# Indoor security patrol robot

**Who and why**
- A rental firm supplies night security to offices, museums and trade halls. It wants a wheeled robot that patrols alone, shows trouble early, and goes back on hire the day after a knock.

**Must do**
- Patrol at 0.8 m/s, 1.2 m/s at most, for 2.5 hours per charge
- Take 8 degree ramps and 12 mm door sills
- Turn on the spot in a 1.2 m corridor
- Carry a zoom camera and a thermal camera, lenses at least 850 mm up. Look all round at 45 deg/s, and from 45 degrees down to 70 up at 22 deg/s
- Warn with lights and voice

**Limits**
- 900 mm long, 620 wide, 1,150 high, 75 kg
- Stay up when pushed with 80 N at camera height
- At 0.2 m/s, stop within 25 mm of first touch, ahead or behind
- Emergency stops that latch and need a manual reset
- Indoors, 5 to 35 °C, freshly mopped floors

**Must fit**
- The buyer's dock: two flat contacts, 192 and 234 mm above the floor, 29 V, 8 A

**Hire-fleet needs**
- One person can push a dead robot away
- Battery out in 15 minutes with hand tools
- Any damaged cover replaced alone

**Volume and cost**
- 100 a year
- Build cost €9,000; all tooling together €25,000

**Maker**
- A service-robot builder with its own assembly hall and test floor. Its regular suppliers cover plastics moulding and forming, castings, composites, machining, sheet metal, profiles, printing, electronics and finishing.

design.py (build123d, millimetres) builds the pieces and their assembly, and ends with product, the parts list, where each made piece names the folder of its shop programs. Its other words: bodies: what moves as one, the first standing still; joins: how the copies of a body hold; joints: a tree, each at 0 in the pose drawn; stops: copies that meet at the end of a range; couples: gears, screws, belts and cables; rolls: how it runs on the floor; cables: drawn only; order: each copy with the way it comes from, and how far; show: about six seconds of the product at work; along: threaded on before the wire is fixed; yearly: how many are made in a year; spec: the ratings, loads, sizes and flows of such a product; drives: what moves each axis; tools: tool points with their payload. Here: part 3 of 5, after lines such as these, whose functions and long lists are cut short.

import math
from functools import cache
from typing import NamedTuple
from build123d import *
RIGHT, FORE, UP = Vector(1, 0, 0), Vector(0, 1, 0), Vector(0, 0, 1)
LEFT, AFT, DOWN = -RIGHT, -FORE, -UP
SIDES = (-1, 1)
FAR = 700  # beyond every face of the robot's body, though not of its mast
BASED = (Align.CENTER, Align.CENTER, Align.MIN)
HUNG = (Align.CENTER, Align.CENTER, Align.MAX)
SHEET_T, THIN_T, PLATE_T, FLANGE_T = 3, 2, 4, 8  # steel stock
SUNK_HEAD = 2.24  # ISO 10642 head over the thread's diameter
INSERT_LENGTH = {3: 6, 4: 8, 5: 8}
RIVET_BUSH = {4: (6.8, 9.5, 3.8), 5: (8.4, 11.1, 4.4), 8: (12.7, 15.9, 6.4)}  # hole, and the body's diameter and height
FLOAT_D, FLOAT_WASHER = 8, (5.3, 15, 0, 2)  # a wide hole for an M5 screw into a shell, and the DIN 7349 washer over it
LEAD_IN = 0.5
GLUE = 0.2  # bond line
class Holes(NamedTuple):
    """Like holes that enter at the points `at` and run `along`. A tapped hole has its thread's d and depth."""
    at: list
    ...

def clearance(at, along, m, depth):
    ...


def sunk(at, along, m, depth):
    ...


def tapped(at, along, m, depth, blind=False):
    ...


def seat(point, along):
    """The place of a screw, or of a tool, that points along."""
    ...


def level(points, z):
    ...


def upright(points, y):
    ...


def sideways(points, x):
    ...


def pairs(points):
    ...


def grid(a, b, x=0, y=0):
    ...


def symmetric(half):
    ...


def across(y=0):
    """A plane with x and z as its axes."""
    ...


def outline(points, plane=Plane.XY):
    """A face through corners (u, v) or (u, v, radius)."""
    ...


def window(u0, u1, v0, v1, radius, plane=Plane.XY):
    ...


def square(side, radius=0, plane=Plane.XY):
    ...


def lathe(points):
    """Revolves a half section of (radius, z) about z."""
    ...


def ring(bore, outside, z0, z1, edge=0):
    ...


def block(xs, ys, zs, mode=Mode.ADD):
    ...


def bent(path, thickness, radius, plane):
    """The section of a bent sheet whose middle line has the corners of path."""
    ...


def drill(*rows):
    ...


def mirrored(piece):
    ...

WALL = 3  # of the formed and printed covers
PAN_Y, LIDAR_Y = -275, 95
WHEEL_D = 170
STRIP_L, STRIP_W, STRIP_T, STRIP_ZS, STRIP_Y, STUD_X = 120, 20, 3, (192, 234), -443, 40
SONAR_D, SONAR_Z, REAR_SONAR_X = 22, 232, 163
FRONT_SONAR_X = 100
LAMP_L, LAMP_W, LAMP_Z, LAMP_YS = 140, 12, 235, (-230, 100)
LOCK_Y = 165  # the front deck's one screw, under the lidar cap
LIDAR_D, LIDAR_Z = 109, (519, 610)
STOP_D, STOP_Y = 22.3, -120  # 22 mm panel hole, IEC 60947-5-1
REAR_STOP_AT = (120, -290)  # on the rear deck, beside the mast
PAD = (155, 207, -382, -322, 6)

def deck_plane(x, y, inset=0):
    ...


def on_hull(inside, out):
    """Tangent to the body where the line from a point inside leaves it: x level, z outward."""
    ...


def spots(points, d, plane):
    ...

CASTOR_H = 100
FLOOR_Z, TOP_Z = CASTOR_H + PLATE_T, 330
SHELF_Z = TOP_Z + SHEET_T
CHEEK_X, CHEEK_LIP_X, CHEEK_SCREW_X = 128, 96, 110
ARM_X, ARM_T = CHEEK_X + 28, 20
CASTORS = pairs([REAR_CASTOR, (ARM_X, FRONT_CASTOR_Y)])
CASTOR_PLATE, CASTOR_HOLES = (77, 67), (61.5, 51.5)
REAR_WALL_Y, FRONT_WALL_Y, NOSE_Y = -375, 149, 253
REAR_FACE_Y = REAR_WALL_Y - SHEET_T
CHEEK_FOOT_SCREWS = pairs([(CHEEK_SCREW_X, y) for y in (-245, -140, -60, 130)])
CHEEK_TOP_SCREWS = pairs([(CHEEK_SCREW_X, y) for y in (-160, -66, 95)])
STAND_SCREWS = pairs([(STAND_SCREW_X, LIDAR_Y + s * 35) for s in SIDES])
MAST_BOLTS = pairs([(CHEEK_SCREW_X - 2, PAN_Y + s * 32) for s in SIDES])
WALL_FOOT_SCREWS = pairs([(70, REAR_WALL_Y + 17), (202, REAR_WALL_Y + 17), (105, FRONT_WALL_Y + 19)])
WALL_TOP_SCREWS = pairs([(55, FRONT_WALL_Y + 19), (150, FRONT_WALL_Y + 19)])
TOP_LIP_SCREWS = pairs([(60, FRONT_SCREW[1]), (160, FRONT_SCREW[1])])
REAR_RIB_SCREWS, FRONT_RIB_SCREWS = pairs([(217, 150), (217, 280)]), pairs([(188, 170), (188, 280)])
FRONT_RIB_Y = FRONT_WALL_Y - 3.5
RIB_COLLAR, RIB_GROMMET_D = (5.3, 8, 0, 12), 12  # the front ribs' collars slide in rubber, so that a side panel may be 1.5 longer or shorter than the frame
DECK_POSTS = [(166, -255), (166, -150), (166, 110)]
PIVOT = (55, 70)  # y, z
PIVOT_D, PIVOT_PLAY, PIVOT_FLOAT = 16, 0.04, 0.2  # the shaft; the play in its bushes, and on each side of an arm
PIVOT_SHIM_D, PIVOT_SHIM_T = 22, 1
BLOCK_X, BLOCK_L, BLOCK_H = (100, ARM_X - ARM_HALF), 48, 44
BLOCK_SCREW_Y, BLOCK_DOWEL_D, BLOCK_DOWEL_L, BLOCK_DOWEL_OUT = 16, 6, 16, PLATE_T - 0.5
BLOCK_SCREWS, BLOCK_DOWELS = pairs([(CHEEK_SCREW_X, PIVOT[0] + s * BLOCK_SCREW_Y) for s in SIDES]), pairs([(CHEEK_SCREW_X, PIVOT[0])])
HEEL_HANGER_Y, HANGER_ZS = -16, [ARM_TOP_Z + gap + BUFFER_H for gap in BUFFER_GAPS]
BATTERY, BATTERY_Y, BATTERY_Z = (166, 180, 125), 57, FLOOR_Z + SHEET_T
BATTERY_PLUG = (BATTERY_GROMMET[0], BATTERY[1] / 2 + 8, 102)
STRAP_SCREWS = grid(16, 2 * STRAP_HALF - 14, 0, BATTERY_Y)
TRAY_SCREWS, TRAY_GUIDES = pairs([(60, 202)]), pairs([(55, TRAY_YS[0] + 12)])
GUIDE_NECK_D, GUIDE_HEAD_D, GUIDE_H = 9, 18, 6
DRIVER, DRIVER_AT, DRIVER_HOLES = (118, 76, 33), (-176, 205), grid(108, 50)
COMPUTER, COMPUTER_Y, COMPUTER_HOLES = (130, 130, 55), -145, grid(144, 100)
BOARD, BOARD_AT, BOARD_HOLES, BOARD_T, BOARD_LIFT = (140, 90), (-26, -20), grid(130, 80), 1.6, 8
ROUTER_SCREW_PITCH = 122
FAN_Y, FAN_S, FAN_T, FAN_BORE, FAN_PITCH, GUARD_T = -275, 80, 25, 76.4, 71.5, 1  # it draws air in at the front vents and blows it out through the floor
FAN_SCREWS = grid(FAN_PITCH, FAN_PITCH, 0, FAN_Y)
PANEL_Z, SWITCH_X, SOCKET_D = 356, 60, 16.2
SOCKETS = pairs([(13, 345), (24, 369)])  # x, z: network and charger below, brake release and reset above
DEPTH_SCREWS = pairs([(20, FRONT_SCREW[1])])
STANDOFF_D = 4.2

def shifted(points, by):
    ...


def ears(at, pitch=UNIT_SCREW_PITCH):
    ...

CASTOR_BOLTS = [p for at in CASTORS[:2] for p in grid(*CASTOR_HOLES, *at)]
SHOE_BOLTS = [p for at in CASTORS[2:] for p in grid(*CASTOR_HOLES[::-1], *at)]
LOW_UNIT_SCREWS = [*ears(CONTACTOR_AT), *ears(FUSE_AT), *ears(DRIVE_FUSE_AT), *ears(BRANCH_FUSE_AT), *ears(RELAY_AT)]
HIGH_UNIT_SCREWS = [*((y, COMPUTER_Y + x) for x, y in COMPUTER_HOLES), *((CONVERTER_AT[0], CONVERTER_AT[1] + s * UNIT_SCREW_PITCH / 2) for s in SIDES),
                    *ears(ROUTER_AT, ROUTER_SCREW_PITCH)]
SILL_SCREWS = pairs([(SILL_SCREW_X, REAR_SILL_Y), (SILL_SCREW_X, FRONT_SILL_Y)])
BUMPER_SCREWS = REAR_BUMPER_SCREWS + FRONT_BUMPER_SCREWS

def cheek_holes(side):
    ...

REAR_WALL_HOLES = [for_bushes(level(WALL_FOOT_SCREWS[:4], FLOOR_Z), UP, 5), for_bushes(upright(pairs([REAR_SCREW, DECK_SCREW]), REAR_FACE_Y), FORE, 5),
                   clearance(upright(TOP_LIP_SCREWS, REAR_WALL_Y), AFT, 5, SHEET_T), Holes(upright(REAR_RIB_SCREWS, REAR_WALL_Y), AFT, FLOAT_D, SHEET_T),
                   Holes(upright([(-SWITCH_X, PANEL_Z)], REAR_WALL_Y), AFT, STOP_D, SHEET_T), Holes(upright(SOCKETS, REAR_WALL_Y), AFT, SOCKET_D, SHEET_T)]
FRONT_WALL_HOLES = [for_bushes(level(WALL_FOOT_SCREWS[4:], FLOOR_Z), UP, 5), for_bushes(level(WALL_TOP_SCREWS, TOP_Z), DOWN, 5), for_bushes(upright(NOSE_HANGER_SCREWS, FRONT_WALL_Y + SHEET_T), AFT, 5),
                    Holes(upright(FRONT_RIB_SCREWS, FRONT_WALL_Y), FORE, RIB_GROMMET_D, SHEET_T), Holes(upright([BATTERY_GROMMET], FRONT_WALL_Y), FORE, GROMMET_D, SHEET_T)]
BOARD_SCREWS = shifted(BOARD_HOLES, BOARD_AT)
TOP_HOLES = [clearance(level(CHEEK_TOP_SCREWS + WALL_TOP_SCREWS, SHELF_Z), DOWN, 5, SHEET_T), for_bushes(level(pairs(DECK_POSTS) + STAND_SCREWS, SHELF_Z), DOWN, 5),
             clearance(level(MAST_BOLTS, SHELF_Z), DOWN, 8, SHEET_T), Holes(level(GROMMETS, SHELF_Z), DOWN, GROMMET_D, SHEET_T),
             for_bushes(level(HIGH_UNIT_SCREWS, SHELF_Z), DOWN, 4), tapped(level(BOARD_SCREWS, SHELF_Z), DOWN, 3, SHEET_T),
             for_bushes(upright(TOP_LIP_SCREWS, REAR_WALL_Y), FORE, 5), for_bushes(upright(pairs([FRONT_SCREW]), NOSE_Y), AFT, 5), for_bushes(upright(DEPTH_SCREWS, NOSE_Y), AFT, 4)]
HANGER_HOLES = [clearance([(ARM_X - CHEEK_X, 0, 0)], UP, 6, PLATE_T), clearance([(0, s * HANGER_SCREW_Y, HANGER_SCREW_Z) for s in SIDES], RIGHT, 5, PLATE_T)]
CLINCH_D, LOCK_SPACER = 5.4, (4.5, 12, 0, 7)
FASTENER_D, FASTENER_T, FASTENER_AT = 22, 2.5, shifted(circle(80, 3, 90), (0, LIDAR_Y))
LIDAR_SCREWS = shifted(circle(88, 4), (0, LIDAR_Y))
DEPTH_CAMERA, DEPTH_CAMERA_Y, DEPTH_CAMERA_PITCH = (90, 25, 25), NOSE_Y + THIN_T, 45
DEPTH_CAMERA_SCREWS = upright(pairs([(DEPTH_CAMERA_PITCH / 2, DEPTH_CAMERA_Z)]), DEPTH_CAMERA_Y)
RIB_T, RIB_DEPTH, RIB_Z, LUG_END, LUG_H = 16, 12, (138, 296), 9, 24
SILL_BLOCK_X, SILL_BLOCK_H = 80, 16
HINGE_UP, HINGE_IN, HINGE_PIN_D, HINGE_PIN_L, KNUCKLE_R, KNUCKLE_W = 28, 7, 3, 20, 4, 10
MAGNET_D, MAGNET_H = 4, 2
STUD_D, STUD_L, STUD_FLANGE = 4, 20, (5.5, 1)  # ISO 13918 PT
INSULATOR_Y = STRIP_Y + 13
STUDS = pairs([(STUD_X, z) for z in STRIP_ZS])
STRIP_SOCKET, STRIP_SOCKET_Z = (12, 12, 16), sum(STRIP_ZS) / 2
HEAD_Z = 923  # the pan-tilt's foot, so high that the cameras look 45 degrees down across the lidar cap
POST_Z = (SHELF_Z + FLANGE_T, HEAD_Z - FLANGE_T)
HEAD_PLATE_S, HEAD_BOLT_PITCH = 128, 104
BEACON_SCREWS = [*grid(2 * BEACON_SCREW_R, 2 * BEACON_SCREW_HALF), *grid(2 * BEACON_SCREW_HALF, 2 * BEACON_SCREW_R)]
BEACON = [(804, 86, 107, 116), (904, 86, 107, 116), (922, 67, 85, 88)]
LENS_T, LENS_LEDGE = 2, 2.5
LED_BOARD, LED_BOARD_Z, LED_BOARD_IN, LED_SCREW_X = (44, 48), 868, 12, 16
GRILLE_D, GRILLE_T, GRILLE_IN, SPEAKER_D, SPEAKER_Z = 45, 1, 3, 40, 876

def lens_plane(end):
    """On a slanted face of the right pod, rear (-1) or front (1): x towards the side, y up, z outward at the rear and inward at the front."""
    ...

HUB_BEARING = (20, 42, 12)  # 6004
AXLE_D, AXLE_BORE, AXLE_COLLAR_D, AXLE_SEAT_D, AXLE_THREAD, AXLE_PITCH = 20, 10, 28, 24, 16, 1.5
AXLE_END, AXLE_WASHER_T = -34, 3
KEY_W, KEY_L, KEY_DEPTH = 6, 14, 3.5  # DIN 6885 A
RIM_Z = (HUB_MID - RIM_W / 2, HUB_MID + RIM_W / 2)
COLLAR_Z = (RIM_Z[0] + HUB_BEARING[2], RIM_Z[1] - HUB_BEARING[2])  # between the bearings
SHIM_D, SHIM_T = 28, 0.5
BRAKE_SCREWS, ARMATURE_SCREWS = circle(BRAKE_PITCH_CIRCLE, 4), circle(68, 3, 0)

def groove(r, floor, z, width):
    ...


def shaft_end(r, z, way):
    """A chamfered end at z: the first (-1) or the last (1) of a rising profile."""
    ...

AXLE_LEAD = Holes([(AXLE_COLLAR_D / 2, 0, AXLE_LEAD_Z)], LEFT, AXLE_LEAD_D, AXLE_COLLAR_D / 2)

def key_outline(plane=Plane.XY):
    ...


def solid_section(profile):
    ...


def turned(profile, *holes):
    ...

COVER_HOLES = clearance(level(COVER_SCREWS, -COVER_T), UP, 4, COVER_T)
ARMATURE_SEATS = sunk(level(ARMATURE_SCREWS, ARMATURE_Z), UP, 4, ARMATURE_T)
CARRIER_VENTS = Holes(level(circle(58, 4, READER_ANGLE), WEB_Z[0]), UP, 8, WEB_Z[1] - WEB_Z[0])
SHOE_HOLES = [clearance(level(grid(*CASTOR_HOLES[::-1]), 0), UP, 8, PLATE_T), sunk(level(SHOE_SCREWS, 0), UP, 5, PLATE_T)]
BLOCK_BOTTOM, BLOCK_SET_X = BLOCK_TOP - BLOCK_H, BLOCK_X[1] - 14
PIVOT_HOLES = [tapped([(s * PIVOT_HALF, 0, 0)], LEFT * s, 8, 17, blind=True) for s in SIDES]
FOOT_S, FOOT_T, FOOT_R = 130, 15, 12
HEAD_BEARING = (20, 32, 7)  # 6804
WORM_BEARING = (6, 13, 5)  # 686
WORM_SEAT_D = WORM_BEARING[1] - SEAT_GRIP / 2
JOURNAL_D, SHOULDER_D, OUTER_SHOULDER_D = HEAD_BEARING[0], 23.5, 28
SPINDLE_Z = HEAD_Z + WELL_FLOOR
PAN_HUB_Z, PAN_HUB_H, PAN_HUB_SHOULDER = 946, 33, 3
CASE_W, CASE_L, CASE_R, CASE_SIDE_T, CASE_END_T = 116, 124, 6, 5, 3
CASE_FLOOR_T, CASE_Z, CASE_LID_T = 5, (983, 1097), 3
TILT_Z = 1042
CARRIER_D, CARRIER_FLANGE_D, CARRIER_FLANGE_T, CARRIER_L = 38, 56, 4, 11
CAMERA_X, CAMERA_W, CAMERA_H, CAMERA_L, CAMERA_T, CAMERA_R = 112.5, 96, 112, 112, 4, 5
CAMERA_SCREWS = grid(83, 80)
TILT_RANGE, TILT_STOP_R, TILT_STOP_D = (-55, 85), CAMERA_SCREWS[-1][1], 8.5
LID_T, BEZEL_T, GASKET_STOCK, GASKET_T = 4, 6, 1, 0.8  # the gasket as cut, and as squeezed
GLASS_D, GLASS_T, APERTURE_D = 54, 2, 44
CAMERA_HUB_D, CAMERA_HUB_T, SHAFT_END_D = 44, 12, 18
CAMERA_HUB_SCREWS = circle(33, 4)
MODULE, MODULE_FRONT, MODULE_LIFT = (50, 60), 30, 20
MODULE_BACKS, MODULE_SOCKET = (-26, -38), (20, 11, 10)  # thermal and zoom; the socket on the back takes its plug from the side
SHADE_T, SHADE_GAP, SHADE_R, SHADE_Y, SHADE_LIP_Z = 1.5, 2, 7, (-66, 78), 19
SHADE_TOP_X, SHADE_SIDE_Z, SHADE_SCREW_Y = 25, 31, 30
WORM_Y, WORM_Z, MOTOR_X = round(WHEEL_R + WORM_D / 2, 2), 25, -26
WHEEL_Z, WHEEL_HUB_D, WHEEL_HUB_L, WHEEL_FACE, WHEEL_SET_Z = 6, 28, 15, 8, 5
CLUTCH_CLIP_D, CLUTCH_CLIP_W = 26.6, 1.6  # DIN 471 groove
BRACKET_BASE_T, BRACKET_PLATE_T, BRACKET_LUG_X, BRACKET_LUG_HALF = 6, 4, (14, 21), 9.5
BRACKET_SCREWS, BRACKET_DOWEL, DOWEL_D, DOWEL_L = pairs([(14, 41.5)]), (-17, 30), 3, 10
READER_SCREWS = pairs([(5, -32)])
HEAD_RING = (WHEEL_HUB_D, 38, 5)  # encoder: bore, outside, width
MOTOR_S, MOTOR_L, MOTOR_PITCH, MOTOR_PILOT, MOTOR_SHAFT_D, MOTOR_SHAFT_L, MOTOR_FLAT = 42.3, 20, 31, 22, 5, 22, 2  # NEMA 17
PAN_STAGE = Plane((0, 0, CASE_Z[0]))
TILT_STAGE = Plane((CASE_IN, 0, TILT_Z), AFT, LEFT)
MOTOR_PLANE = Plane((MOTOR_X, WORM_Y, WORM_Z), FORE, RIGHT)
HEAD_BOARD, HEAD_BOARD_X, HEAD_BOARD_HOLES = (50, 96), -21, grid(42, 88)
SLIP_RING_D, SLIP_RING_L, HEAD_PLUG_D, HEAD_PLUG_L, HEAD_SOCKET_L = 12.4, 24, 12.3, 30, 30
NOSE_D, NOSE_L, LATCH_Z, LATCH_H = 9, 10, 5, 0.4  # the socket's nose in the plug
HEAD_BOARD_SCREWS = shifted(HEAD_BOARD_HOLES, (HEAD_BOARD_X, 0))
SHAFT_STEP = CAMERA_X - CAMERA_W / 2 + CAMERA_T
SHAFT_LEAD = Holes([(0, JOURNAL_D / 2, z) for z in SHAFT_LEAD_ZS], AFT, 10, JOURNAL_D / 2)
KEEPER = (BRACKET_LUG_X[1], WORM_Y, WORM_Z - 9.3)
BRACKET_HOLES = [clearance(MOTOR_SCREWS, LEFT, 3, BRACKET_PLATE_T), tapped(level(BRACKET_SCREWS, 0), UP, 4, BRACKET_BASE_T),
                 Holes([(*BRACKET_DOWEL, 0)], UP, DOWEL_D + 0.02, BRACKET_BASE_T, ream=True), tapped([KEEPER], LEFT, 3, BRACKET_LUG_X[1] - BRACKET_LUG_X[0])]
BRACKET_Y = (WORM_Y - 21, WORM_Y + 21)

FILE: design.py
BRACKET_BASE = [(MOTOR_X, BRACKET_Y[0]), (MOTOR_X + BRACKET_PLATE_T, BRACKET_Y[0]), (MOTOR_X + BRACKET_PLATE_T, 21, 6.5), (8, 21, 6.5), (BRACKET_LUG_X[0], WORM_Y - BRACKET_LUG_HALF),
                (BRACKET_LUG_X[1], WORM_Y - BRACKET_LUG_HALF), (BRACKET_LUG_X[1], BRACKET_Y[1]), (MOTOR_X, BRACKET_Y[1])]
BRACKET_H, LUG_TOP = WORM_Z + 21, WORM_Z + 10


def make_worm_bracket():
    with BuildPart() as bracket:
        extrude(outline(BRACKET_BASE), BRACKET_BASE_T, UP)
        block((MOTOR_X, MOTOR_X + BRACKET_PLATE_T), BRACKET_Y, (0, BRACKET_H))
        block(BRACKET_LUG_X, (WORM_Y - BRACKET_LUG_HALF, WORM_Y + BRACKET_LUG_HALF), (0, LUG_TOP))
        lug = [(BRACKET_LUG_X[1], WORM_Y, WORM_Z)]
        drill(Holes([MOTOR_PLANE.origin], RIGHT, MOTOR_PILOT + 0.1, BRACKET_PLATE_T), Holes(lug, LEFT, WORM_SEAT_D, WORM_BEARING[2]),
              Holes(lug, LEFT, 11, BRACKET_LUG_X[1] - BRACKET_LUG_X[0]), *BRACKET_HOLES)
    return bracket.part


def make_stepper():
    with BuildPart() as motor:
        Box(MOTOR_S, MOTOR_S, MOTOR_L, align=HUNG)
        chamfer(motor.edges().filter_by(Axis.Z), 4.5)
        Cylinder(MOTOR_PILOT / 2, 2, align=BASED)
        block((-MOTOR_S / 2 - 4, 0), (-7, 7), (2 - MOTOR_L, 8 - MOTOR_L))  # keyed socket
        drill(Holes([(0, 0, 2)], DOWN, MOTOR_SHAFT_D + 0.2, 12), Holes(level(grid(MOTOR_PITCH, MOTOR_PITCH), 0), DOWN, 3, 4.5))
    return motor.part


def make_stepper_shaft():
    with BuildPart() as shaft:
        lathe(solid_section([(MOTOR_SHAFT_D / 2, -9.8), *shaft_end(MOTOR_SHAFT_D / 2, MOTOR_SHAFT_L, 1)]))
        block((MOTOR_FLAT, FAR), (-FAR, FAR), (MOTOR_SHAFT_L - 15, FAR), Mode.SUBTRACT)
    return shaft.part


def make_head_encoder_ring():
    return turned(ring(*HEAD_RING[:2], WHEEL_HUB_L - HEAD_RING[2] - 2, WHEEL_HUB_L - 2))


def make_head_encoder_reader():
    near = HEAD_RING[1] / 2 + 0.5
    with BuildPart() as reader:
        block((-9, 9), (-near - 7.5, -near), (0, WHEEL_Z + WHEEL_HUB_L - 2))
        block((-9, 9), (READER_SCREWS[0][1] - 5, -near), (0, 6))
        drill(Holes(level(READER_SCREWS, 0), UP, 3, 6))
    return reader.part


def make_slip_ring():
    return turned([(0, -SLIP_RING_L), (SLIP_RING_D / 2, -SLIP_RING_L), (SLIP_RING_D / 2, 0), (9, 0), (9, 2), (2.6, 2), (2.6, -2), (4.6, -2), (4.6, -6), (0, -6)])


def make_slip_ring_rotor():
    return turned(solid_section([(4.5, -5.95), (4.5, -2.05), (2.5, -2.05), (2.5, 3)]))


def make_head_plug():
    """z = 0 is its mouth."""
    bore = NOSE_D / 2 + 0.05
    return turned([(bore, 0), *shaft_end(HEAD_PLUG_D / 2, 0, -1), *shaft_end(HEAD_PLUG_D / 2, HEAD_PLUG_L, 1), (0, HEAD_PLUG_L), (0, NOSE_L), (bore, NOSE_L),
                   *groove(bore, bore + LATCH_H, LATCH_Z, 2)[::-1]])


def make_head_socket():
    """Pulling its sleeve draws the latch in."""
    nose, sleeve = NOSE_D / 2, HEAD_PLUG_D / 2
    return turned([(0, -HEAD_SOCKET_L), (sleeve - 1, -HEAD_SOCKET_L), (sleeve - 1, -20), (sleeve, -20), (sleeve, 0), (nose, 0), (nose, LATCH_Z), (nose + LATCH_H, LATCH_Z), (nose, LATCH_Z + 2),
                   (nose, NOSE_L), (nose - 0.6, NOSE_L), (nose - 0.6, 0), (0, 0)])


# Camera housings: their own origin lies on the tilt axis, with the centre case towards -x.
def camera_outline(plane):
    return window(-CAMERA_W / 2, CAMERA_W / 2, -CAMERA_H / 2, CAMERA_H / 2, CAMERA_R, plane)


def camera_room(plane):
    x, z, (_, screw) = CAMERA_W / 2 - CAMERA_T, CAMERA_H / 2 - CAMERA_T, CAMERA_SCREWS[-1]
    quarter = [(x, z, 1.5), (x, screw + 5, 1.5), (x - 7, screw + 5, 2), (x - 7, screw - 5, 2), (x, screw - 5, 1.5)]
    return outline(symmetric([*quarter, *((u, -v, r) for u, v, r in quarter[::-1])]), plane)


SHADE_TOP_SCREWS = [(SHADE_TOP_X, s * SHADE_SCREW_Y) for s in SIDES]
SHADE_SIDE_SCREWS = [(s * SHADE_SCREW_Y, SHADE_SIDE_Z) for s in SIDES]
CAMERA_FOOT_SCREWS = grid(36, 40)
CAMERA_LUG_HOLE = tapped([(-CAMERA_W / 2, 0, -TILT_STOP_R)], RIGHT, 5, CAMERA_T + 7)  # through the wall and its rib
CAMERA_HOLES = [*(tapped(upright(CAMERA_SCREWS, s * CAMERA_L / 2), AFT * s, 4, 10, blind=True) for s in SIDES),
                sunk(sideways(CAMERA_HUB_SCREWS, -CAMERA_W / 2), RIGHT, 4, CAMERA_T), Holes([(-CAMERA_W / 2, 0, 0)], RIGHT, JOURNAL_D + 0.5, CAMERA_T),
                sunk(level(CAMERA_FOOT_SCREWS, -CAMERA_H / 2), UP, 3, CAMERA_T),
                tapped(level(SHADE_TOP_SCREWS, CAMERA_H / 2), DOWN, 3, CAMERA_T), tapped(sideways(SHADE_SIDE_SCREWS, CAMERA_W / 2), LEFT, 3, CAMERA_T), CAMERA_LUG_HOLE]


def make_camera_housing():
    end = across(-CAMERA_L / 2)
    with BuildPart() as housing:
        extrude(camera_outline(end), CAMERA_L, FORE)
        extrude(camera_room(end), CAMERA_L, FORE, mode=Mode.SUBTRACT)
        drill(*CAMERA_HOLES)
    return housing.part


LID_HOLES = [sunk(level(CAMERA_SCREWS, LID_T), DOWN, 4, LID_T)]
BEZEL_HOLES = [sunk(level(CAMERA_SCREWS, BEZEL_T), DOWN, 4, BEZEL_T)]


def make_camera_lid():
    with BuildPart() as lid:
        extrude(camera_outline(Plane.XY), LID_T, UP)
        drill(*LID_HOLES)
    return lid.part


def make_camera_bezel():
    with BuildPart() as bezel:
        extrude(camera_outline(Plane.XY), BEZEL_T, UP)
        drill(Holes([(0, 0, BEZEL_T)], DOWN, GLASS_D + 2, GLASS_T + 1), Holes([(0, 0, 0)], UP, APERTURE_D, BEZEL_T), *BEZEL_HOLES)
    return bezel.part


def make_camera_gasket():
    with BuildPart() as gasket:
        extrude(camera_outline(Plane.XY), GASKET_STOCK, UP)
        extrude(camera_room(Plane.XY), GASKET_STOCK, UP, mode=Mode.SUBTRACT)
        drill(clearance(level(CAMERA_SCREWS, 0), UP, 4, GASKET_STOCK))
    return gasket.part


def make_window():
    return turned(solid_section([(GLASS_D / 2, 0), (GLASS_D / 2, GLASS_T)]))


CAMERA_HUB_HOLES = [tapped(level(CAMERA_HUB_SCREWS, 0), UP, 4, CAMERA_HUB_T), tapped([(0, CAMERA_HUB_D / 2, CAMERA_HUB_T / 2)], AFT, 5, 15)]


def make_camera_hub():
    return turned(ring(SHAFT_END_D, CAMERA_HUB_D, 0, CAMERA_HUB_T, LEAD_IN), *CAMERA_HUB_HOLES)


MODULE_FOOT = CAMERA_T - CAMERA_H / 2 + MODULE_LIFT


def camera_module(lens_d, back):
    with BuildPart() as module:
        block((-MODULE[0] / 2, MODULE[0] / 2), (back, MODULE_FRONT), (MODULE_FOOT, MODULE_FOOT + MODULE[1]))
        chamfer(module.edges().filter_by(Axis.Y), 2)
        with Locations((0, back - MODULE_SOCKET[1] / 2, 0)):
            Box(*MODULE_SOCKET)
        extrude(spots([(0, 0)], lens_d, across(MODULE_FRONT)), 24, FORE)
        drill(Holes([(0, MODULE_FRONT + 24, 0)], AFT, lens_d - 6, 2), Holes(level(CAMERA_FOOT_SCREWS, MODULE_FOOT), UP, 3, 8))
    return module.part


def make_zoom_camera():
    return camera_module(42, MODULE_BACKS[1])


def make_thermal_camera():
    return camera_module(34, MODULE_BACKS[0])


@cache
def make_right_sun_shade():
    top, side = CAMERA_H / 2 + SHADE_GAP + SHADE_T / 2, CAMERA_W / 2 + SHADE_GAP + SHADE_T / 2
    with BuildPart() as shade:
        extrude(bent([(2 - CAMERA_W / 2, top), (side, top), (side, SHADE_LIP_Z)], SHADE_T, SHADE_R, across(SHADE_Y[0])), SHADE_Y[1] - SHADE_Y[0], FORE)
        corners = shade.edges().filter_by(Axis.X).group_by(Axis.Z)[0] + shade.edges().filter_by(Axis.Z).group_by(Axis.X)[0]
        fillet(corners, 5)
        drill(clearance(level(SHADE_TOP_SCREWS, top + SHADE_T / 2), DOWN, 3, SHADE_T), clearance(sideways(SHADE_SIDE_SCREWS, side + SHADE_T / 2), LEFT, 3, SHADE_T))
    return shade.part


def make_left_sun_shade():
    return mirrored(make_right_sun_shade())


def make_shade_spacer():
    return turned(ring(3.2, 7, 0, SHADE_GAP))


EAR_T = 3


def board(size, holes, d=3.2):
    with BuildPart() as pcb:
        with BuildSketch():
            RectangleRounded(*size, 2)
            with Locations(*holes):
                Circle(d / 2, mode=Mode.SUBTRACT)
        extrude(amount=BOARD_T)
    return pcb.part


LED_BOARD_HOLES = pairs([(LED_SCREW_X, 0)])
# Keyed sockets on the boards, (x, y) in each board's own frame
CONTROL_PLUGS = {"supply": (-45, -36), "charge": (-61, -11), "charger": (-61, -26), "pack": (-38, -16), "left lamps": (-59, 5), "left sonars": (-59, 22), "beacon": (-22, -36), "speakers": (-4, -36),
                 "head": (14, -36), "drivers": (32, -36), "computer": (50, -36), "battery": (47, -24), "converter": (60, -14), "safety": (43, -11), "right lamps": (59, 4),
                 "right sonars": (59, 22), "fan": (-10, 36), "headlamp": (-40, 36)}
LED_PLUGS = {"in": (-10, -17), "out": (10, -17)}
HEAD_PLUGS = {"supply": (0, 40), "pan motor": (-17, 22), "tilt motor": (17, -26), "pan reader": (17, 8), "tilt reader": (17, 27), "left camera": (-7, -42), "right camera": (7, -42)}


def make_control_board():
    return board(BOARD, BOARD_HOLES)


def make_head_board():
    return board(HEAD_BOARD, HEAD_BOARD_HOLES)


def make_beacon_board():
    return board(LED_BOARD, LED_BOARD_HOLES)


def cased_unit(size, holes, fins=0, socket=None):
    """A case on a flange with M4 holes; socket is the box of its terminals."""
    with BuildPart() as unit:
        Box(*size, align=BASED)
        fillet(unit.edges().filter_by(Axis.Z), 3)
        Box(2 * max(x for x, _ in holes) + 10, size[1] - 6, EAR_T, align=BASED)
        if fins:
            with Locations((0, 0, size[2])), GridLocations((size[0] - 8) / fins, 0, fins, 1):
                Box(size[0] / fins / 2, size[1], 8, align=HUNG, mode=Mode.SUBTRACT)
        if socket:
            block(*socket)
        drill(clearance(level(holes, 0), UP, 4, EAR_T))
    return unit.part


def make_wheel_driver():
    return cased_unit((DRIVER[0] - 22, *DRIVER[1:]), DRIVER_HOLES, 8)


def make_computer():
    return cased_unit(COMPUTER, COMPUTER_HOLES, 14, ((-50, 50), (-COMPUTER[1] / 2 - 3, COMPUTER[1] / 2 + 3), (12, 28)))


def make_router():
    return cased_unit((108, 70, 28), ears((0, 0), ROUTER_SCREW_PITCH), 0, ((-42, 42), (-38, 0), (6, 20)))


def make_converter():
    return cased_unit((52, 66, 30), ears((0, 0)), 6)


def make_safety_relay():
    return cased_unit((48, 76, 48), ears((0, 0)), 0, ((-20, 20), (-30, 30), (0, 58)))


def make_fuse_holder():
    return cased_unit((50, 24, 26), ears((0, 0)))


def make_branch_fuse_block():
    return cased_unit((50, 36, 26), ears((0, 0)))


def make_contactor():
    with BuildPart() as contactor:
        add(cased_unit((42, 42, 14), ears((0, 0))))
        Cylinder(20, 56, align=BASED)
        with Locations(*ears((0, 0), 20)):  # main terminals
            Cylinder(4, 66, align=BASED)
    return contactor.part


def make_battery():
    with BuildPart() as battery:
        Box(*BATTERY, align=BASED)
        fillet(battery.edges().filter_by(Axis.Z), 8)
        x, y, z = BATTERY_PLUG
        block((x - 18, x + 18), (y, 0), (z - 10, z + 10))  # keyed socket
    return battery.part


def make_fan():
    with BuildPart() as fan:
        extrude(square(FAN_S, 4), FAN_T, UP)
        drill(Holes([(0, 0, 0)], UP, FAN_BORE, FAN_T), Holes(level(grid(FAN_PITCH, FAN_PITCH), 0), UP, 4.3, FAN_T))
        Cylinder(17.5, FAN_T - 1, align=BASED)
        with PolarLocations(0, 4):  # struts
            block((15, FAN_BORE / 2 + 1), (-2, 2), (0, 3))
        with Locations((0, 0, 14)), PolarLocations(26, 7):  # blades
            Box(21, 20, 1.2, rotation=(40, 0, 0))
    return fan.part


def make_fan_guard():
    with BuildPart() as guard:
        with BuildSketch():
            add(square(FAN_S, 4))
            for r in range(38, 16, -7):
                Circle(r, mode=Mode.SUBTRACT)
                Circle(r - 5.5)
            for angle in (0, 90):  # spokes
                Rectangle(FAN_S, 2, angle)
        extrude(amount=GUARD_T)
        drill(clearance(level(grid(FAN_PITCH, FAN_PITCH), 0), UP, 4, GUARD_T))
    return guard.part


def make_cap_fastener():
    return turned(solid_section([(FASTENER_D / 2, 0), (FASTENER_D / 2, FASTENER_T)]))


def make_lidar():
    r, top = LIDAR_D / 2, LIDAR_Z[1] - FASTENER_T - LIDAR_Z[0]
    return turned(solid_section([(r, 0), (r, 18), (r - 1, 19), (r - 1, top - 12), (r, top - 11), (r, top)]), Holes(level(shifted(LIDAR_SCREWS, (0, -LIDAR_Y)), 0), UP, 4, 8))


def make_depth_camera():
    with BuildPart() as camera:
        with BuildSketch(across()):
            SlotOverall(DEPTH_CAMERA[0], DEPTH_CAMERA[2])
        extrude(amount=DEPTH_CAMERA[1], dir=FORE)
        drill(Holes(upright([(-25, 0), (0, 0), (25, 0)], DEPTH_CAMERA[1]), AFT, 9, 1), Holes(upright(pairs([(DEPTH_CAMERA_PITCH / 2, 0)]), 0), FORE, 3, 6))
    return camera.part


def make_sonar_bezel():
    return turned([(0, -18), (SONAR_D / 2, -18), (SONAR_D / 2, 2 * GLUE), (14, 2 * GLUE), (13, 2.5), (8, 2.5), (8, 0), (0, 0)])


def make_sonar_face():
    return turned(solid_section([(8, 0), (8, 2.3)]))


def make_side_lamp():
    with BuildPart() as lamp:
        extrude(window(-LAMP_L / 2, LAMP_L / 2, -LAMP_W / 2, LAMP_W / 2, 5, Plane.XY.offset(0.5)), WALL + 1, DOWN)
        extrude(window(-LAMP_L / 2 - 3, LAMP_L / 2 + 3, -LAMP_W / 2 - 3, LAMP_W / 2 + 3, 5, Plane.XY.offset(-WALL - 0.4)), 4, DOWN)
    return lamp.part


def make_headlamp():
    with BuildPart() as lamp:
        Box(240, 12, 8, align=BASED)
        chamfer(lamp.edges().filter_by(Axis.X).group_by(Axis.Z)[-1], 3)
    return lamp.part


def make_aerial():
    with BuildPart() as aerial:
        extrude(window(-20, 20, -10, 10, 3), 5, DOWN)
    return aerial.part


def make_speaker():
    return turned([(0, -5.5), (8.5, -5.5), (8.5, -3), (16.3, -3), (SPEAKER_D / 2, -0.7), (SPEAKER_D / 2, 0), (17.4, 0), (6, -2), (0, -1)])


def make_stop_button():
    return turned([(0, -13), (11, -13), (11, 0), (14.75, 0), (14.75, 11), (9, 11), (9, 20), (20, 20), (20, 34, 4), (0, 39)])


def make_main_switch():
    with BuildPart() as knob:
        lathe([(0, -13), (11, -13), (11, 0), (18, 0), (18, 10), (0, 10)])
        block((-4, 4), (-17, 17), (10, 26))
    return knob.part


ISOLATOR_D, ISOLATOR_L, ISOLATOR_STUD, ISOLATOR_PITCH = 44, 44, 18, 20


def make_main_switch_block():
    """The isolator's body, with two M8 studs; it is drawn against the panel at z = 0."""
    with BuildPart() as body:
        Cylinder(ISOLATOR_D / 2, ISOLATOR_L, align=HUNG)
        with Locations(*ears((0, 0), ISOLATOR_PITCH)):
            Cylinder(4, ISOLATOR_L + ISOLATOR_STUD, align=HUNG)
        drill(Holes([(0, 0, 0)], DOWN, 22, 12))
    return body.part


def make_contact_block():
    """With its fixing ring, which draws the operator against the panel at z = 0."""
    with BuildPart() as contacts:
        Cylinder(14.5, 12, align=HUNG)
        block((-18, 18), (-14, 14), (-42, -12))
        drill(Holes([(0, 0, 0)], DOWN, 22, 12))
    return contacts.part


def make_service_socket():
    return turned([(0, -12), (8, -12), (8, 0), (9.5, 0), (9.5, 2), (7.5, 2), (7.5, 7), (6, 7), (6, 0), (0, 0)])


def make_charging_socket():
    return turned([(0, -16), (6, -16), (6, -12), (8, -12), (8, 0), (9.5, 0), (9.5, 2), (8, 2), (8, 7), (6.3, 7), (6.3, -2), (0, -2)])


def make_reset_button():
    return turned([(0, -26), (6, -26), (6, -16), (8, -16), (8, 0), (9, 0), (9, 1, 0.5), (6.5, 1.5), (6.5, 1), (0, 1)])


def make_release_switch():
    with BuildPart() as switch:
        lathe([(0, -26), (7, -26), (7, -16), (8, -16), (8, 0), (9, 0), (9, 2), (7, 2), (7, 5), (0, 5)])
        block((-2, 2), (-7, 7), (5, 14))
    return switch.part


def make_strip_socket():
    with BuildPart() as socket:
        with Locations((0, INSULATOR_Y + STRIP_SOCKET[1] / 2, STRIP_SOCKET_Z)):
            Box(*STRIP_SOCKET)
        chamfer(socket.edges().filter_by(Axis.Y).group_by(Axis.X)[-1], 2)  # its key
    return socket.part


def make_rib_collar():
    return turned(ring(*RIB_COLLAR))

def make_grommet(hole, plate, wall=1.5):
    r = hole / 2
    return turned([(r - wall, -3), (r - 0.5, -3), (r + 0.8, 0), (r, 0), (r, plate), (r + 2.5, plate), (r + 2.5, plate + 2), (r - wall, plate + 2)])


AXLE_SLEEVE, STATOR_SLEEVE, SHAFT_SLEEVE = (8, AXLE_LEAD.d + 0.2, 9), (6, CARRIER_VENTS.d + 0.2, CARRIER_VENTS.depth), (8.5, SHAFT_LEAD.d + 0.2, 4)  # bore, outside, length


def make_sleeve(size):
    return turned(ring(*size[:2], -size[2], 0))


def make_rivet_bush(m):
    """As set: its shank fills the sheet below z = 0, and is spread at the end."""
    hole, body, height = RIVET_BUSH[m]
    return turned([(hole / 2 - 0.6, -SHEET_T), (hole / 2, -SHEET_T), (hole / 2, 0), (body / 2, 0), *shaft_end(body / 2, height, 1), (m / 2, height), (m / 2, -SHEET_T / 2), (hole / 2 - 0.6, -SHEET_T / 2)])


def make_strip_stud():
    return turned(solid_section([(STUD_FLANGE[0] / 2, 0), (STUD_FLANGE[0] / 2, STUD_FLANGE[1]), (STUD_D / 2, STUD_FLANGE[1]), *shaft_end(STUD_D / 2, STUD_L, 1)]))


def make_ring_terminal():
    with BuildPart() as terminal:
        lathe(ring(4.3, 9, 0, 0.8))
        block((3, 9), (-2.5, 2.5), (0, 0.8))
        block((8, 17), (-2.8, 2.8), (0, 5))
    return terminal.part


CASTOR_D, CASTOR_W, CASTOR_TRAIL, CASTOR_T, CASTOR_RACE, CASTOR_FORK = 75, 25, 30, 2.5, 9, 32
CASTOR_AXLE = (0, -CASTOR_TRAIL, CASTOR_D / 2 - CASTOR_H)
CASTOR_CROWN = -CASTOR_T - CASTOR_RACE


def make_castor_plate():
    with BuildPart() as plate:
        extrude(window(*(s * side / 2 for side in CASTOR_PLATE for s in SIDES), 6), CASTOR_T, DOWN)
        pin = CASTOR_CROWN - CASTOR_T - 0.2
        lathe([(0, -1), (18, -CASTOR_T), (23, -6.6), (5, -6.6), (5, pin), (7.4, pin), (4.8, pin - 2.4), (0, pin - 2.4)])  # upper race and king pin
        drill(Holes(level(grid(*CASTOR_HOLES), 0), DOWN, 8.2, CASTOR_T))
    return plate.part


def make_castor_fork():
    leg = (CASTOR_FORK + CASTOR_T) / 2
    with BuildPart() as fork:
        extrude(bent(symmetric([(leg, -CASTOR_H), (leg, CASTOR_CROWN - CASTOR_T / 2)]), CASTOR_T, 3.75, across()), CASTOR_D, FORE, both=True)
        with BuildSketch(Plane.YZ):
            with Locations(CASTOR_AXLE[1:]):
                Circle(10.4)
            with Locations((0, CASTOR_CROWN - CASTOR_RACE / 2)):
                Rectangle(50, CASTOR_RACE)
            make_hull()
        extrude(amount=CASTOR_D, both=True, mode=Mode.INTERSECT)
        lathe([(0, CASTOR_CROWN), (25, CASTOR_CROWN), (23, -6.7), (0, -6.7)])  # lower race
        drill(Holes([(0, 0, 0)], DOWN, 10.2, 20))
        with Locations(seat(CASTOR_AXLE, RIGHT)):
            Cylinder(4, CASTOR_FORK + 15)
    return fork.part


def make_castor_wheel():
    half = [(4.1, CASTOR_FORK / 2 - 0.2), (9.2, CASTOR_FORK / 2 - 0.2), (9.2, 5), (25, 5), (25, CASTOR_W / 2), (CASTOR_D / 2, CASTOR_W / 2, 4)]
    return turned([*half, *((p[0], -p[1], *p[2:]) for p in half[::-1])])


# ---------------------------------------------------------------- Standard parts
HEADS = {"ISO4762": {3: (5.5, 3), 4: (7, 4), 5: (8.5, 5), 6: (10, 6), 8: (13, 8)}, "ISO7380": {3: (5.7, 1.65), 4: (7.6, 2.2), 5: (9.5, 2.75), 8: (14, 4.4)}}
NUTS = {"ISO4032 M4": (4, 7, 3.2), "ISO7040 M6": (6, 10, 5.2), "ISO7040 M8": (8, 13, 6.8), "ISO4035 M16x1.5": (16, 24, 8), "thin panel nut M16x1": (16, 19, 2.5)}
LOCK_COLLARS = {"ISO7040 M6": (9.4, 7), "ISO7040 M8": (12.2, 9.2)}
FLOAT_WASHER_NAME = "thick washer DIN 7349 M5, 15 x 2"
PIVOT_WASHER, BRAKE_SHIM, SPRING_WASHER = "large washer ISO 7093 M8, 24 x 2", "shim rings DIN 988 20 x 28, chosen to suit", "spring lock washer DIN 127 B M8, 14.8 x 2"
PIVOT_SHIM = "shim rings DIN 988 16 x 22, chosen to suit"
RINGS = {PIVOT_WASHER: (8.4, 24, 0, 2), BRAKE_SHIM: (AXLE_D + 0.1, SHIM_D, 0, SHIM_T), SPRING_WASHER: (8.2, 14.8, 0, 2),
         PIVOT_SHIM: (PIVOT_D + 0.1, PIVOT_SHIM_D, 0, PIVOT_SHIM_T),
         "ISO7089 M3": (3.2, 7, 0, 0.5), "ISO7089 M4": (4.3, 9, 0, 0.8), "ISO7089 M8": (8.4, 16, 0, 1.6), "ISO7089 M16": (17, 30, 0, AXLE_WASHER_T), "DIN137 M4": (4.3, 9, 0, 0.5),
         FLOAT_WASHER_NAME: FLOAT_WASHER, "STANDOFF M3x10": (3, STANDOFF_D, 0, 10), **{f"INSERT M{m}x{length}": (m, m + 1, -length, 0) for m, length in INSERT_LENGTH.items()}}
PINS = {"MAGNET 4x2": (MAGNET_D, MAGNET_H), "ISO2338 3x20": (HINGE_PIN_D, HINGE_PIN_L), "ISO2338 3x10": (DOWEL_D, DOWEL_L), "ISO2338 6x16": (BLOCK_DOWEL_D, BLOCK_DOWEL_L)}
CLIPS = {"shaft circlip DIN 471 20 x 1.2": (19, 25, 1.2), "shaft circlip DIN 471 28 x 1.5": (CLUTCH_CLIP_D, 33, 1.5), "DIN6799 5": (5, 11, 0.7)}
HEXAGON_BOLTS = {"ISO4017 M8x30": (8, 30, 13, 5.3)}  # thread, length, flats, head


@cache
def make_standard(name):
    """A screw (its head bears on z = 0), nut, washer, insert, pin or clip, by its standard's name."""
    with BuildPart() as part:
        if name in NUTS:
            bore, flats, height = NUTS[name]
            with BuildSketch():
                RegularPolygon(flats / 2, 6, major_radius=False)
                Circle(bore / 2, mode=Mode.SUBTRACT)
            extrude(amount=height)
            if name in LOCK_COLLARS:
                lathe(ring(bore, LOCK_COLLARS[name][0], height, LOCK_COLLARS[name][1]))
        elif name in HEXAGON_BOLTS:
            d, length, flats, height = HEXAGON_BOLTS[name]
            with BuildSketch():
                RegularPolygon(flats / 2, 6, major_radius=False)
            extrude(amount=height)
            lathe(solid_section([(0.42 * d, -length), (d / 2, 0.08 * d - length), (d / 2, 0)]))
        elif name == "CLINCH M4":
            lathe([(2, -0.9), (CLINCH_D / 2, -0.9), (CLINCH_D / 2, 0), (3.95, 0), (3.95, 2), (2, 2)])
        elif name in RINGS:
            lathe(ring(*RINGS[name]))
        elif name in PINS:
            Cylinder(PINS[name][0] / 2, PINS[name][1], align=BASED)
        elif name in CLIPS:
            bore, outside, height = CLIPS[name]
            lathe(ring(bore, outside, 0, height))
            half = 0.41 * bore if name.startswith("DIN") else 1
            block((0, outside), (-half, half), (0, height), Mode.SUBTRACT)
        else:
            kind, size = name.split()
            d, length = map(float, size.lstrip("M").split("x"))
            if kind in HEADS:
                r, top = HEADS[kind][d][0] / 2, HEADS[kind][d][1]
                head = [(d / 2, 0), (r, 0), (r, top)] if kind == "ISO4762" else [(d / 2, 0), (r, 0), (r, 0.15 * top), (0.72 * r, 0.72 * top), (0.41 * r, top)]
            elif kind == "ISO10642":
                head = [(d / 2, (1 - SUNK_HEAD) * d / 2), (SUNK_HEAD * d / 2, 0)]
            else:
                head = [(d / 2, 0)] if kind == "ISO4026" else [(d / 2, 0), (2.75, 0), (2.75, 1.3), (1.8, 2.4)]
            lathe(solid_section([(0.39 * d, -length), (d / 2, 0.11 * d - length), *head]))
            with BuildSketch(Plane.XY.offset(head[-1][1])):
                RegularPolygon((0.4 if kind == "ISO4762" else 0.27) * d, 6, major_radius=False)
            extrude(amount=-0.4 * d, mode=Mode.SUBTRACT)
    return part.part


def make_standoff(m, flats, length, stud):
    """Hexagonal, tapped at the top, with a stud below z = 0."""
    with BuildPart() as standoff:
        with BuildSketch():
            RegularPolygon(flats / 2, 6, major_radius=False)
        extrude(amount=length)
        Cylinder(m / 2, stud, align=HUNG)
        drill(Holes([(0, 0, length)], DOWN, m, min(length - 2, 12)))
    return standoff.part


INNER_RING = {HUB_BEARING: 27, HEAD_BEARING: 23.8, WORM_BEARING: 8.2}


def make_inner_ring(size):
    return turned(ring(size[0], INNER_RING[size], 0, size[2]))


def make_outer_ring(size):
    return turned([(INNER_RING[size] / 2 + 0.1, 0.3), (0.44 * size[1], 0.3), (0.44 * size[1], 0), (size[1] / 2, 0), (size[1] / 2, size[2]), (0.44 * size[1], size[2]),
                   (0.44 * size[1], size[2] - 0.3), (INNER_RING[size] / 2 + 0.1, size[2] - 0.3)])


def make_lip_seal(size):
    r, outside, width = size[0] / 2, size[1] / 2, size[2]
    return turned([(r + 1, 0), (outside, 0), (outside, width), (outside - 1.2, width), (outside - 1.2, 1.2), (r + 2.2, 1.2), (r + 1.5, width - 1), (r, width - 1.5), (r, width - 2.2)])


def make_key():
    with BuildPart() as key:
        extrude(key_outline(), KEY_W, UP)
    return key.part


# ---------------------------------------------------------------- Places; of a pair, the left one comes first
HERE, FLIP, ABOUT = Location(), Rot(180, 0, 0), Rot(0, 0, 180)
MAST_AT = Pos(0, PAN_Y, 0)


def lift(z):
    return Pos(0, 0, z)


def spread(points, z):
    return [Pos(*p, z) for p in points]


def driven(points, along):
    return [seat(p, along) for p in points]


def each(frames, places):
    return [frame * place for frame in frames for place in places]


WHEELS = [Plane((s * (ARM_X + ARM_T / 2), 0, WHEEL_D / 2), UP, RIGHT * s).location for s in SIDES]
ARMS = [Plane((s * ARM_X, *PIVOT), FORE, RIGHT).location for s in SIDES]
PIVOT_AT = Pos(0, *PIVOT)
BLOCKS = [PIVOT_AT * ABOUT, PIVOT_AT]
PIVOT_ENDS = each([PIVOT_AT], [row.seats()[0] for row in PIVOT_HOLES])
SHOES = spread(CASTORS[2:], CASTOR_H)
COVERS = [lift(RIM_Z[0]), lift(RIM_Z[1]) * FLIP]
HUB_BEARINGS = each(WHEELS, [lift(RIM_Z[0]), lift(COLLAR_Z[1])])
HANGERS_AT = [*(Location((s * CHEEK_X, HEEL_HANGER_Y, HANGER_ZS[0]), 90 - 90 * s) for s in SIDES), *(Location((s * ARM_X, FRONT_WALL_Y + SHEET_T, HANGER_ZS[1]), 90) for s in SIDES)]
BUFFERS = each(HANGERS_AT, [Pos(HANGER_HOLES[0].at[0]) * FLIP])
DRIVERS = [Plane((s * (CHEEK_X - SHEET_T), *DRIVER_AT), FORE, LEFT * s).location for s in SIDES]
SERVICE = [Plane((x, REAR_FACE_Y, z), RIGHT, AFT).location for x, z in ((-SWITCH_X, PANEL_Z), *SOCKETS)]  # main switch, network, charger, brake release, reset
DECK_STOP, REAR_STOP = deck_plane(0, STOP_Y).location, deck_plane(*REAR_STOP_AT).location
FAN_AT = Pos(0, FAN_Y, FLOOR_Z)
STRIPS = [Plane((0, STRIP_Y, z), RIGHT, FORE).location for z in STRIP_ZS]
STUD_ENDS = [Plane((x, INSULATOR_Y, z), LEFT * math.copysign(1, x), FORE).location for x, z in STUDS]
SONARS = [on_hull((x, 0, SONAR_Z), out) for out, at in ((AFT, REAR_SONAR_X), (FORE, FRONT_SONAR_X)) for x in (-at, at)]
LAMPS = [on_hull((0, y, LAMP_Z), out) for y in LAMP_YS for out in (LEFT, RIGHT)]
AERIALS = [deck_plane(s * (PAD[0] + PAD[1]) / 2, (PAD[2] + PAD[3]) / 2, WALL + 0.4).location for s in SIDES]
PODS = [MAST_AT * ABOUT, MAST_AT]
LENSES = each(PODS, [lens_plane(end).location * Pos(0, LED_BOARD_Z, end * LENS_T / 2) for end in SIDES])
LED_BOARDS = each(PODS, [lens_plane(end).location * Pos(0, LED_BOARD_Z, end * (LED_BOARD_IN + BOARD_T)) * Rot(0, 90 + 90 * end, 0) for end in SIDES])
GRILLES = each(PODS, [Plane((BEACON[0][3] - GRILLE_IN - GRILLE_T, 0, SPEAKER_Z), FORE, RIGHT).location])
STAGES = [MAST_AT * PAN_STAGE.location, MAST_AT * TILT_STAGE.location]
MOTORS = each(STAGES, [MOTOR_PLANE.location])
WORM_WHEELS = each(STAGES, [lift(WHEEL_Z)])
SPINDLE_AT = MAST_AT * lift(SPINDLE_Z)
SHAFT_AT = MAST_AT * Plane((0, 0, TILT_Z), FORE, RIGHT).location
CARRIERS = [MAST_AT * Plane((s * CASE_W / 2, 0, TILT_Z), FORE, LEFT * s).location for s in SIDES]
HEAD_BEARINGS = [*(MAST_AT * lift(PAN_HUB_Z + z) for z in (PAN_HUB_SHOULDER, PAN_HUB_H - HEAD_BEARING[2])), *each(CARRIERS, [lift(CARRIER_L - HEAD_BEARING[2])])]
CAMERAS = [Location((s * CAMERA_X, PAN_Y, TILT_Z), 90 - 90 * s) for s in SIDES]
LOOKING = [Pos(s * CAMERA_X, PAN_Y, TILT_Z) for s in SIDES]
CAMERA_BACKS, CAMERA_FRONTS = (each(LOOKING, [Plane(FORE * s * CAMERA_L / 2, RIGHT, FORE * s).location]) for s in SIDES)
CAMERA_HUBS = [Plane((s * SHAFT_STEP, PAN_Y, TILT_Z), UP * s, RIGHT * s).location for s in SIDES]
SHADE_SEATS = each(CAMERAS, [*driven(level(SHADE_TOP_SCREWS, CAMERA_H / 2), DOWN), *driven(sideways(SHADE_SIDE_SCREWS, CAMERA_W / 2), LEFT)])
HEAD_BOARD_Z = CASE_Z[1] + CASE_LID_T - 10
HEAD_BOARD_AT = MAST_AT * Pos(HEAD_BOARD_X, 0, HEAD_BOARD_Z) * FLIP
DECK_POST_AT = pairs(DECK_POSTS)
REAR_RIB_SEATS, FRONT_RIB_SEATS = driven(upright(REAR_RIB_SCREWS, REAR_WALL_Y), FORE), driven(upright(FRONT_RIB_SCREWS, FRONT_RIB_Y), AFT)
SILL_SEATS = driven(level(SILL_SCREWS, FLOOR_Z), UP)
FLOAT_WASHERS = [*each(REAR_RIB_SEATS, [lift(SHEET_T)]), *each(SILL_SEATS, [lift(PLATE_T)])]
BEACON_SEATS = each([MAST_AT], driven(level(BEACON_SCREWS, POST_Z[1]), DOWN))
HEAD_BOLTS = each([MAST_AT], spread(grid(HEAD_BOLT_PITCH, HEAD_BOLT_PITCH), HEAD_Z + FOOT_T))
KEEPERS = each(STAGES, [seat(KEEPER, LEFT)])
BUSHED = {"Left cheek": cheek_holes(-1), "Right cheek": cheek_holes(1), "Rear bulkhead": REAR_WALL_HOLES, "Front bulkhead": FRONT_WALL_HOLES, "Top plate": TOP_HOLES}
BUSHES = {m: [(sheet, at * lift(-SHEET_T) * FLIP) for sheet, rows in BUSHED.items() for row in rows if row.d == hole for at in row.seats()] for m, (hole, *_) in RIVET_BUSH.items()}

# Standard parts by their use: the standard's name, and the places.
# Screws and plain nuts in metal go in with medium thread-locker; those in brass inserts, plastics and electrical contacts go in dry.
STANDARD = {
    "Castor bolt": ("ISO7380 M8x16", driven(level(CASTOR_BOLTS + SHOE_BOLTS, CASTOR_H - CASTOR_T), UP)),
    "Castor nut": ("ISO7040 M8", spread(CASTOR_BOLTS + SHOE_BOLTS, FLOOR_Z)),
    "Base screw": ("ISO7380 M5x12", driven(level(CHEEK_FOOT_SCREWS + WALL_FOOT_SCREWS, CASTOR_H), UP)),
    "Shoe screw": ("ISO10642 M5x16", each(SHOES, SHOE_HOLES[1].seats())),
    "Block screw": ("ISO4762 M5x55", driven(level(BLOCK_SCREWS, CASTOR_H - BLOCK_H), UP)),
    "Block dowel": ("ISO2338 6x16", spread(BLOCK_DOWELS, CASTOR_H + BLOCK_DOWEL_OUT - BLOCK_DOWEL_L)),
    "Block set screw": ("ISO4026 M5x6", each(BLOCKS, [seat((BLOCK_SET_X, 0, -PIVOT_D / 2 - 6), UP)])),
    "Pivot shim": (PIVOT_SHIM, each(PIVOT_ENDS, [lift(-PIVOT_SHIM_T)])),
    "Pivot washer": (PIVOT_WASHER, PIVOT_ENDS),
    "Pivot screw": ("ISO7380 M8x16", each(PIVOT_ENDS, [lift(RINGS[PIVOT_WASHER][3])])),
    "Brake shim": (BRAKE_SHIM, WHEELS),
    "Hub screw": ("ISO7380 M4x12", each(each(WHEELS, COVERS), COVER_HOLES.seats())),
    "Armature screw": ("ISO10642 M4x10", each(WHEELS, ARMATURE_SEATS.seats())),
    "Brake screw": ("ISO4762 M4x30", each(WHEELS, driven(level(BRAKE_SCREWS, -ARM_T), UP))),
    "Axle circlip": ("shaft circlip DIN 471 20 x 1.2", each(WHEELS, [lift(RIM_Z[1] + 0.05)])),
    "Axle washer": ("ISO7089 M16", each(WHEELS, [lift(-ARM_T) * FLIP])),
    "Axle nut": ("ISO4035 M16x1.5", each(WHEELS, [lift(-ARM_T - AXLE_WASHER_T) * FLIP])),
    "Suspension nut": ("ISO7040 M6", each(BUFFERS, [lift(-PLATE_T) * FLIP])),
    "Hanger screw": ("ISO4762 M5x12", each(HANGERS_AT, [seat(Vector(p) + RIGHT * PLATE_T, LEFT) for p in HANGER_HOLES[1].at])),
    "Tray screw": ("ISO4762 M4x8", spread(TRAY_SCREWS, BATTERY_Z)),
    "Guide screw": ("ISO4762 M4x10", spread(TRAY_GUIDES, FLOOR_Z + GUIDE_H)),
    "Strap washer": ("ISO7089 M3", spread(STRAP_SCREWS, BATTERY_Z + THIN_T)),
    "Strap screw": ("ISO4762 M3x5", spread(STRAP_SCREWS, BATTERY_Z + THIN_T + 0.5)),
    "Driver screw": ("ISO4762 M4x10", each(DRIVERS, spread(DRIVER_HOLES, EAR_T))),
    "Low unit screw": ("ISO4762 M4x8", spread(LOW_UNIT_SCREWS, FLOOR_Z + EAR_T)),
    "High unit screw": ("ISO4762 M4x10", spread(HIGH_UNIT_SCREWS, SHELF_Z + EAR_T)),
    "Fan screw": ("ISO4762 M4x30", spread(FAN_SCREWS, FLOOR_Z + FAN_T + GUARD_T)),
    "Bracket screw": ("ISO4762 M4x10", driven(upright(DEPTH_SCREWS, DEPTH_CAMERA_Y), AFT)),
    "Depth camera screw": ("ISO4762 M3x6", driven([Vector(p) + AFT * THIN_T for p in DEPTH_CAMERA_SCREWS], FORE)),
    "Top screw": ("ISO7380 M5x10", [*spread(CHEEK_TOP_SCREWS + WALL_TOP_SCREWS, SHELF_Z), *driven(upright(TOP_LIP_SCREWS, REAR_FACE_Y), FORE)]),
    "Stand screw": ("ISO7380 M5x10", spread(STAND_SCREWS, SHELF_Z + THIN_T)),
    "Lidar screw": ("ISO4762 M4x8", driven(level(LIDAR_SCREWS, LIDAR_Z[0] - THIN_T), UP)),
    "Mast bolt": ("ISO4762 M8x25", spread(MAST_BOLTS, POST_Z[0])),
    "Board screw": ("ISO7045 M3x6", [*spread(BOARD_SCREWS, SHELF_Z + BOARD_LIFT + BOARD_T), *each([MAST_AT], driven(level(HEAD_BOARD_SCREWS, HEAD_BOARD_Z - BOARD_T), UP))]),
    "Socket nut": ("thin panel nut M16x1", each(SERVICE[1:5], [lift(-SHEET_T) * FLIP])),
    "Bumper screw": ("ISO7380 M4x8", driven(level(BUMPER_SCREWS, CASTOR_H - SHEET_T), UP)),
    "Shell insert": ("INSERT M5x8", [*each(REAR_RIB_SEATS, [lift(-RIB_T) * FLIP]), *FRONT_RIB_SEATS, *each(SILL_SEATS, [lift(-SILL_BLOCK_H) * FLIP])]),
    "Shell washer": (FLOAT_WASHER_NAME, FLOAT_WASHERS),
    "Rib screw": ("ISO7380 M5x20", each(FLOAT_WASHERS[:4], [lift(FLOAT_WASHER[3])])),
    "Collar screw": ("ISO7380 M5x20", each(FRONT_RIB_SEATS, [lift(RIB_COLLAR[3])])),
    "Sill screw": ("ISO7380 M5x20", each(FLOAT_WASHERS[4:], [lift(FLOAT_WASHER[3])])),
    "Deck nut": ("CLINCH M4", [Pos(0, LOCK_Y, LIDAR_Z[0] - THIN_T) * FLIP]),
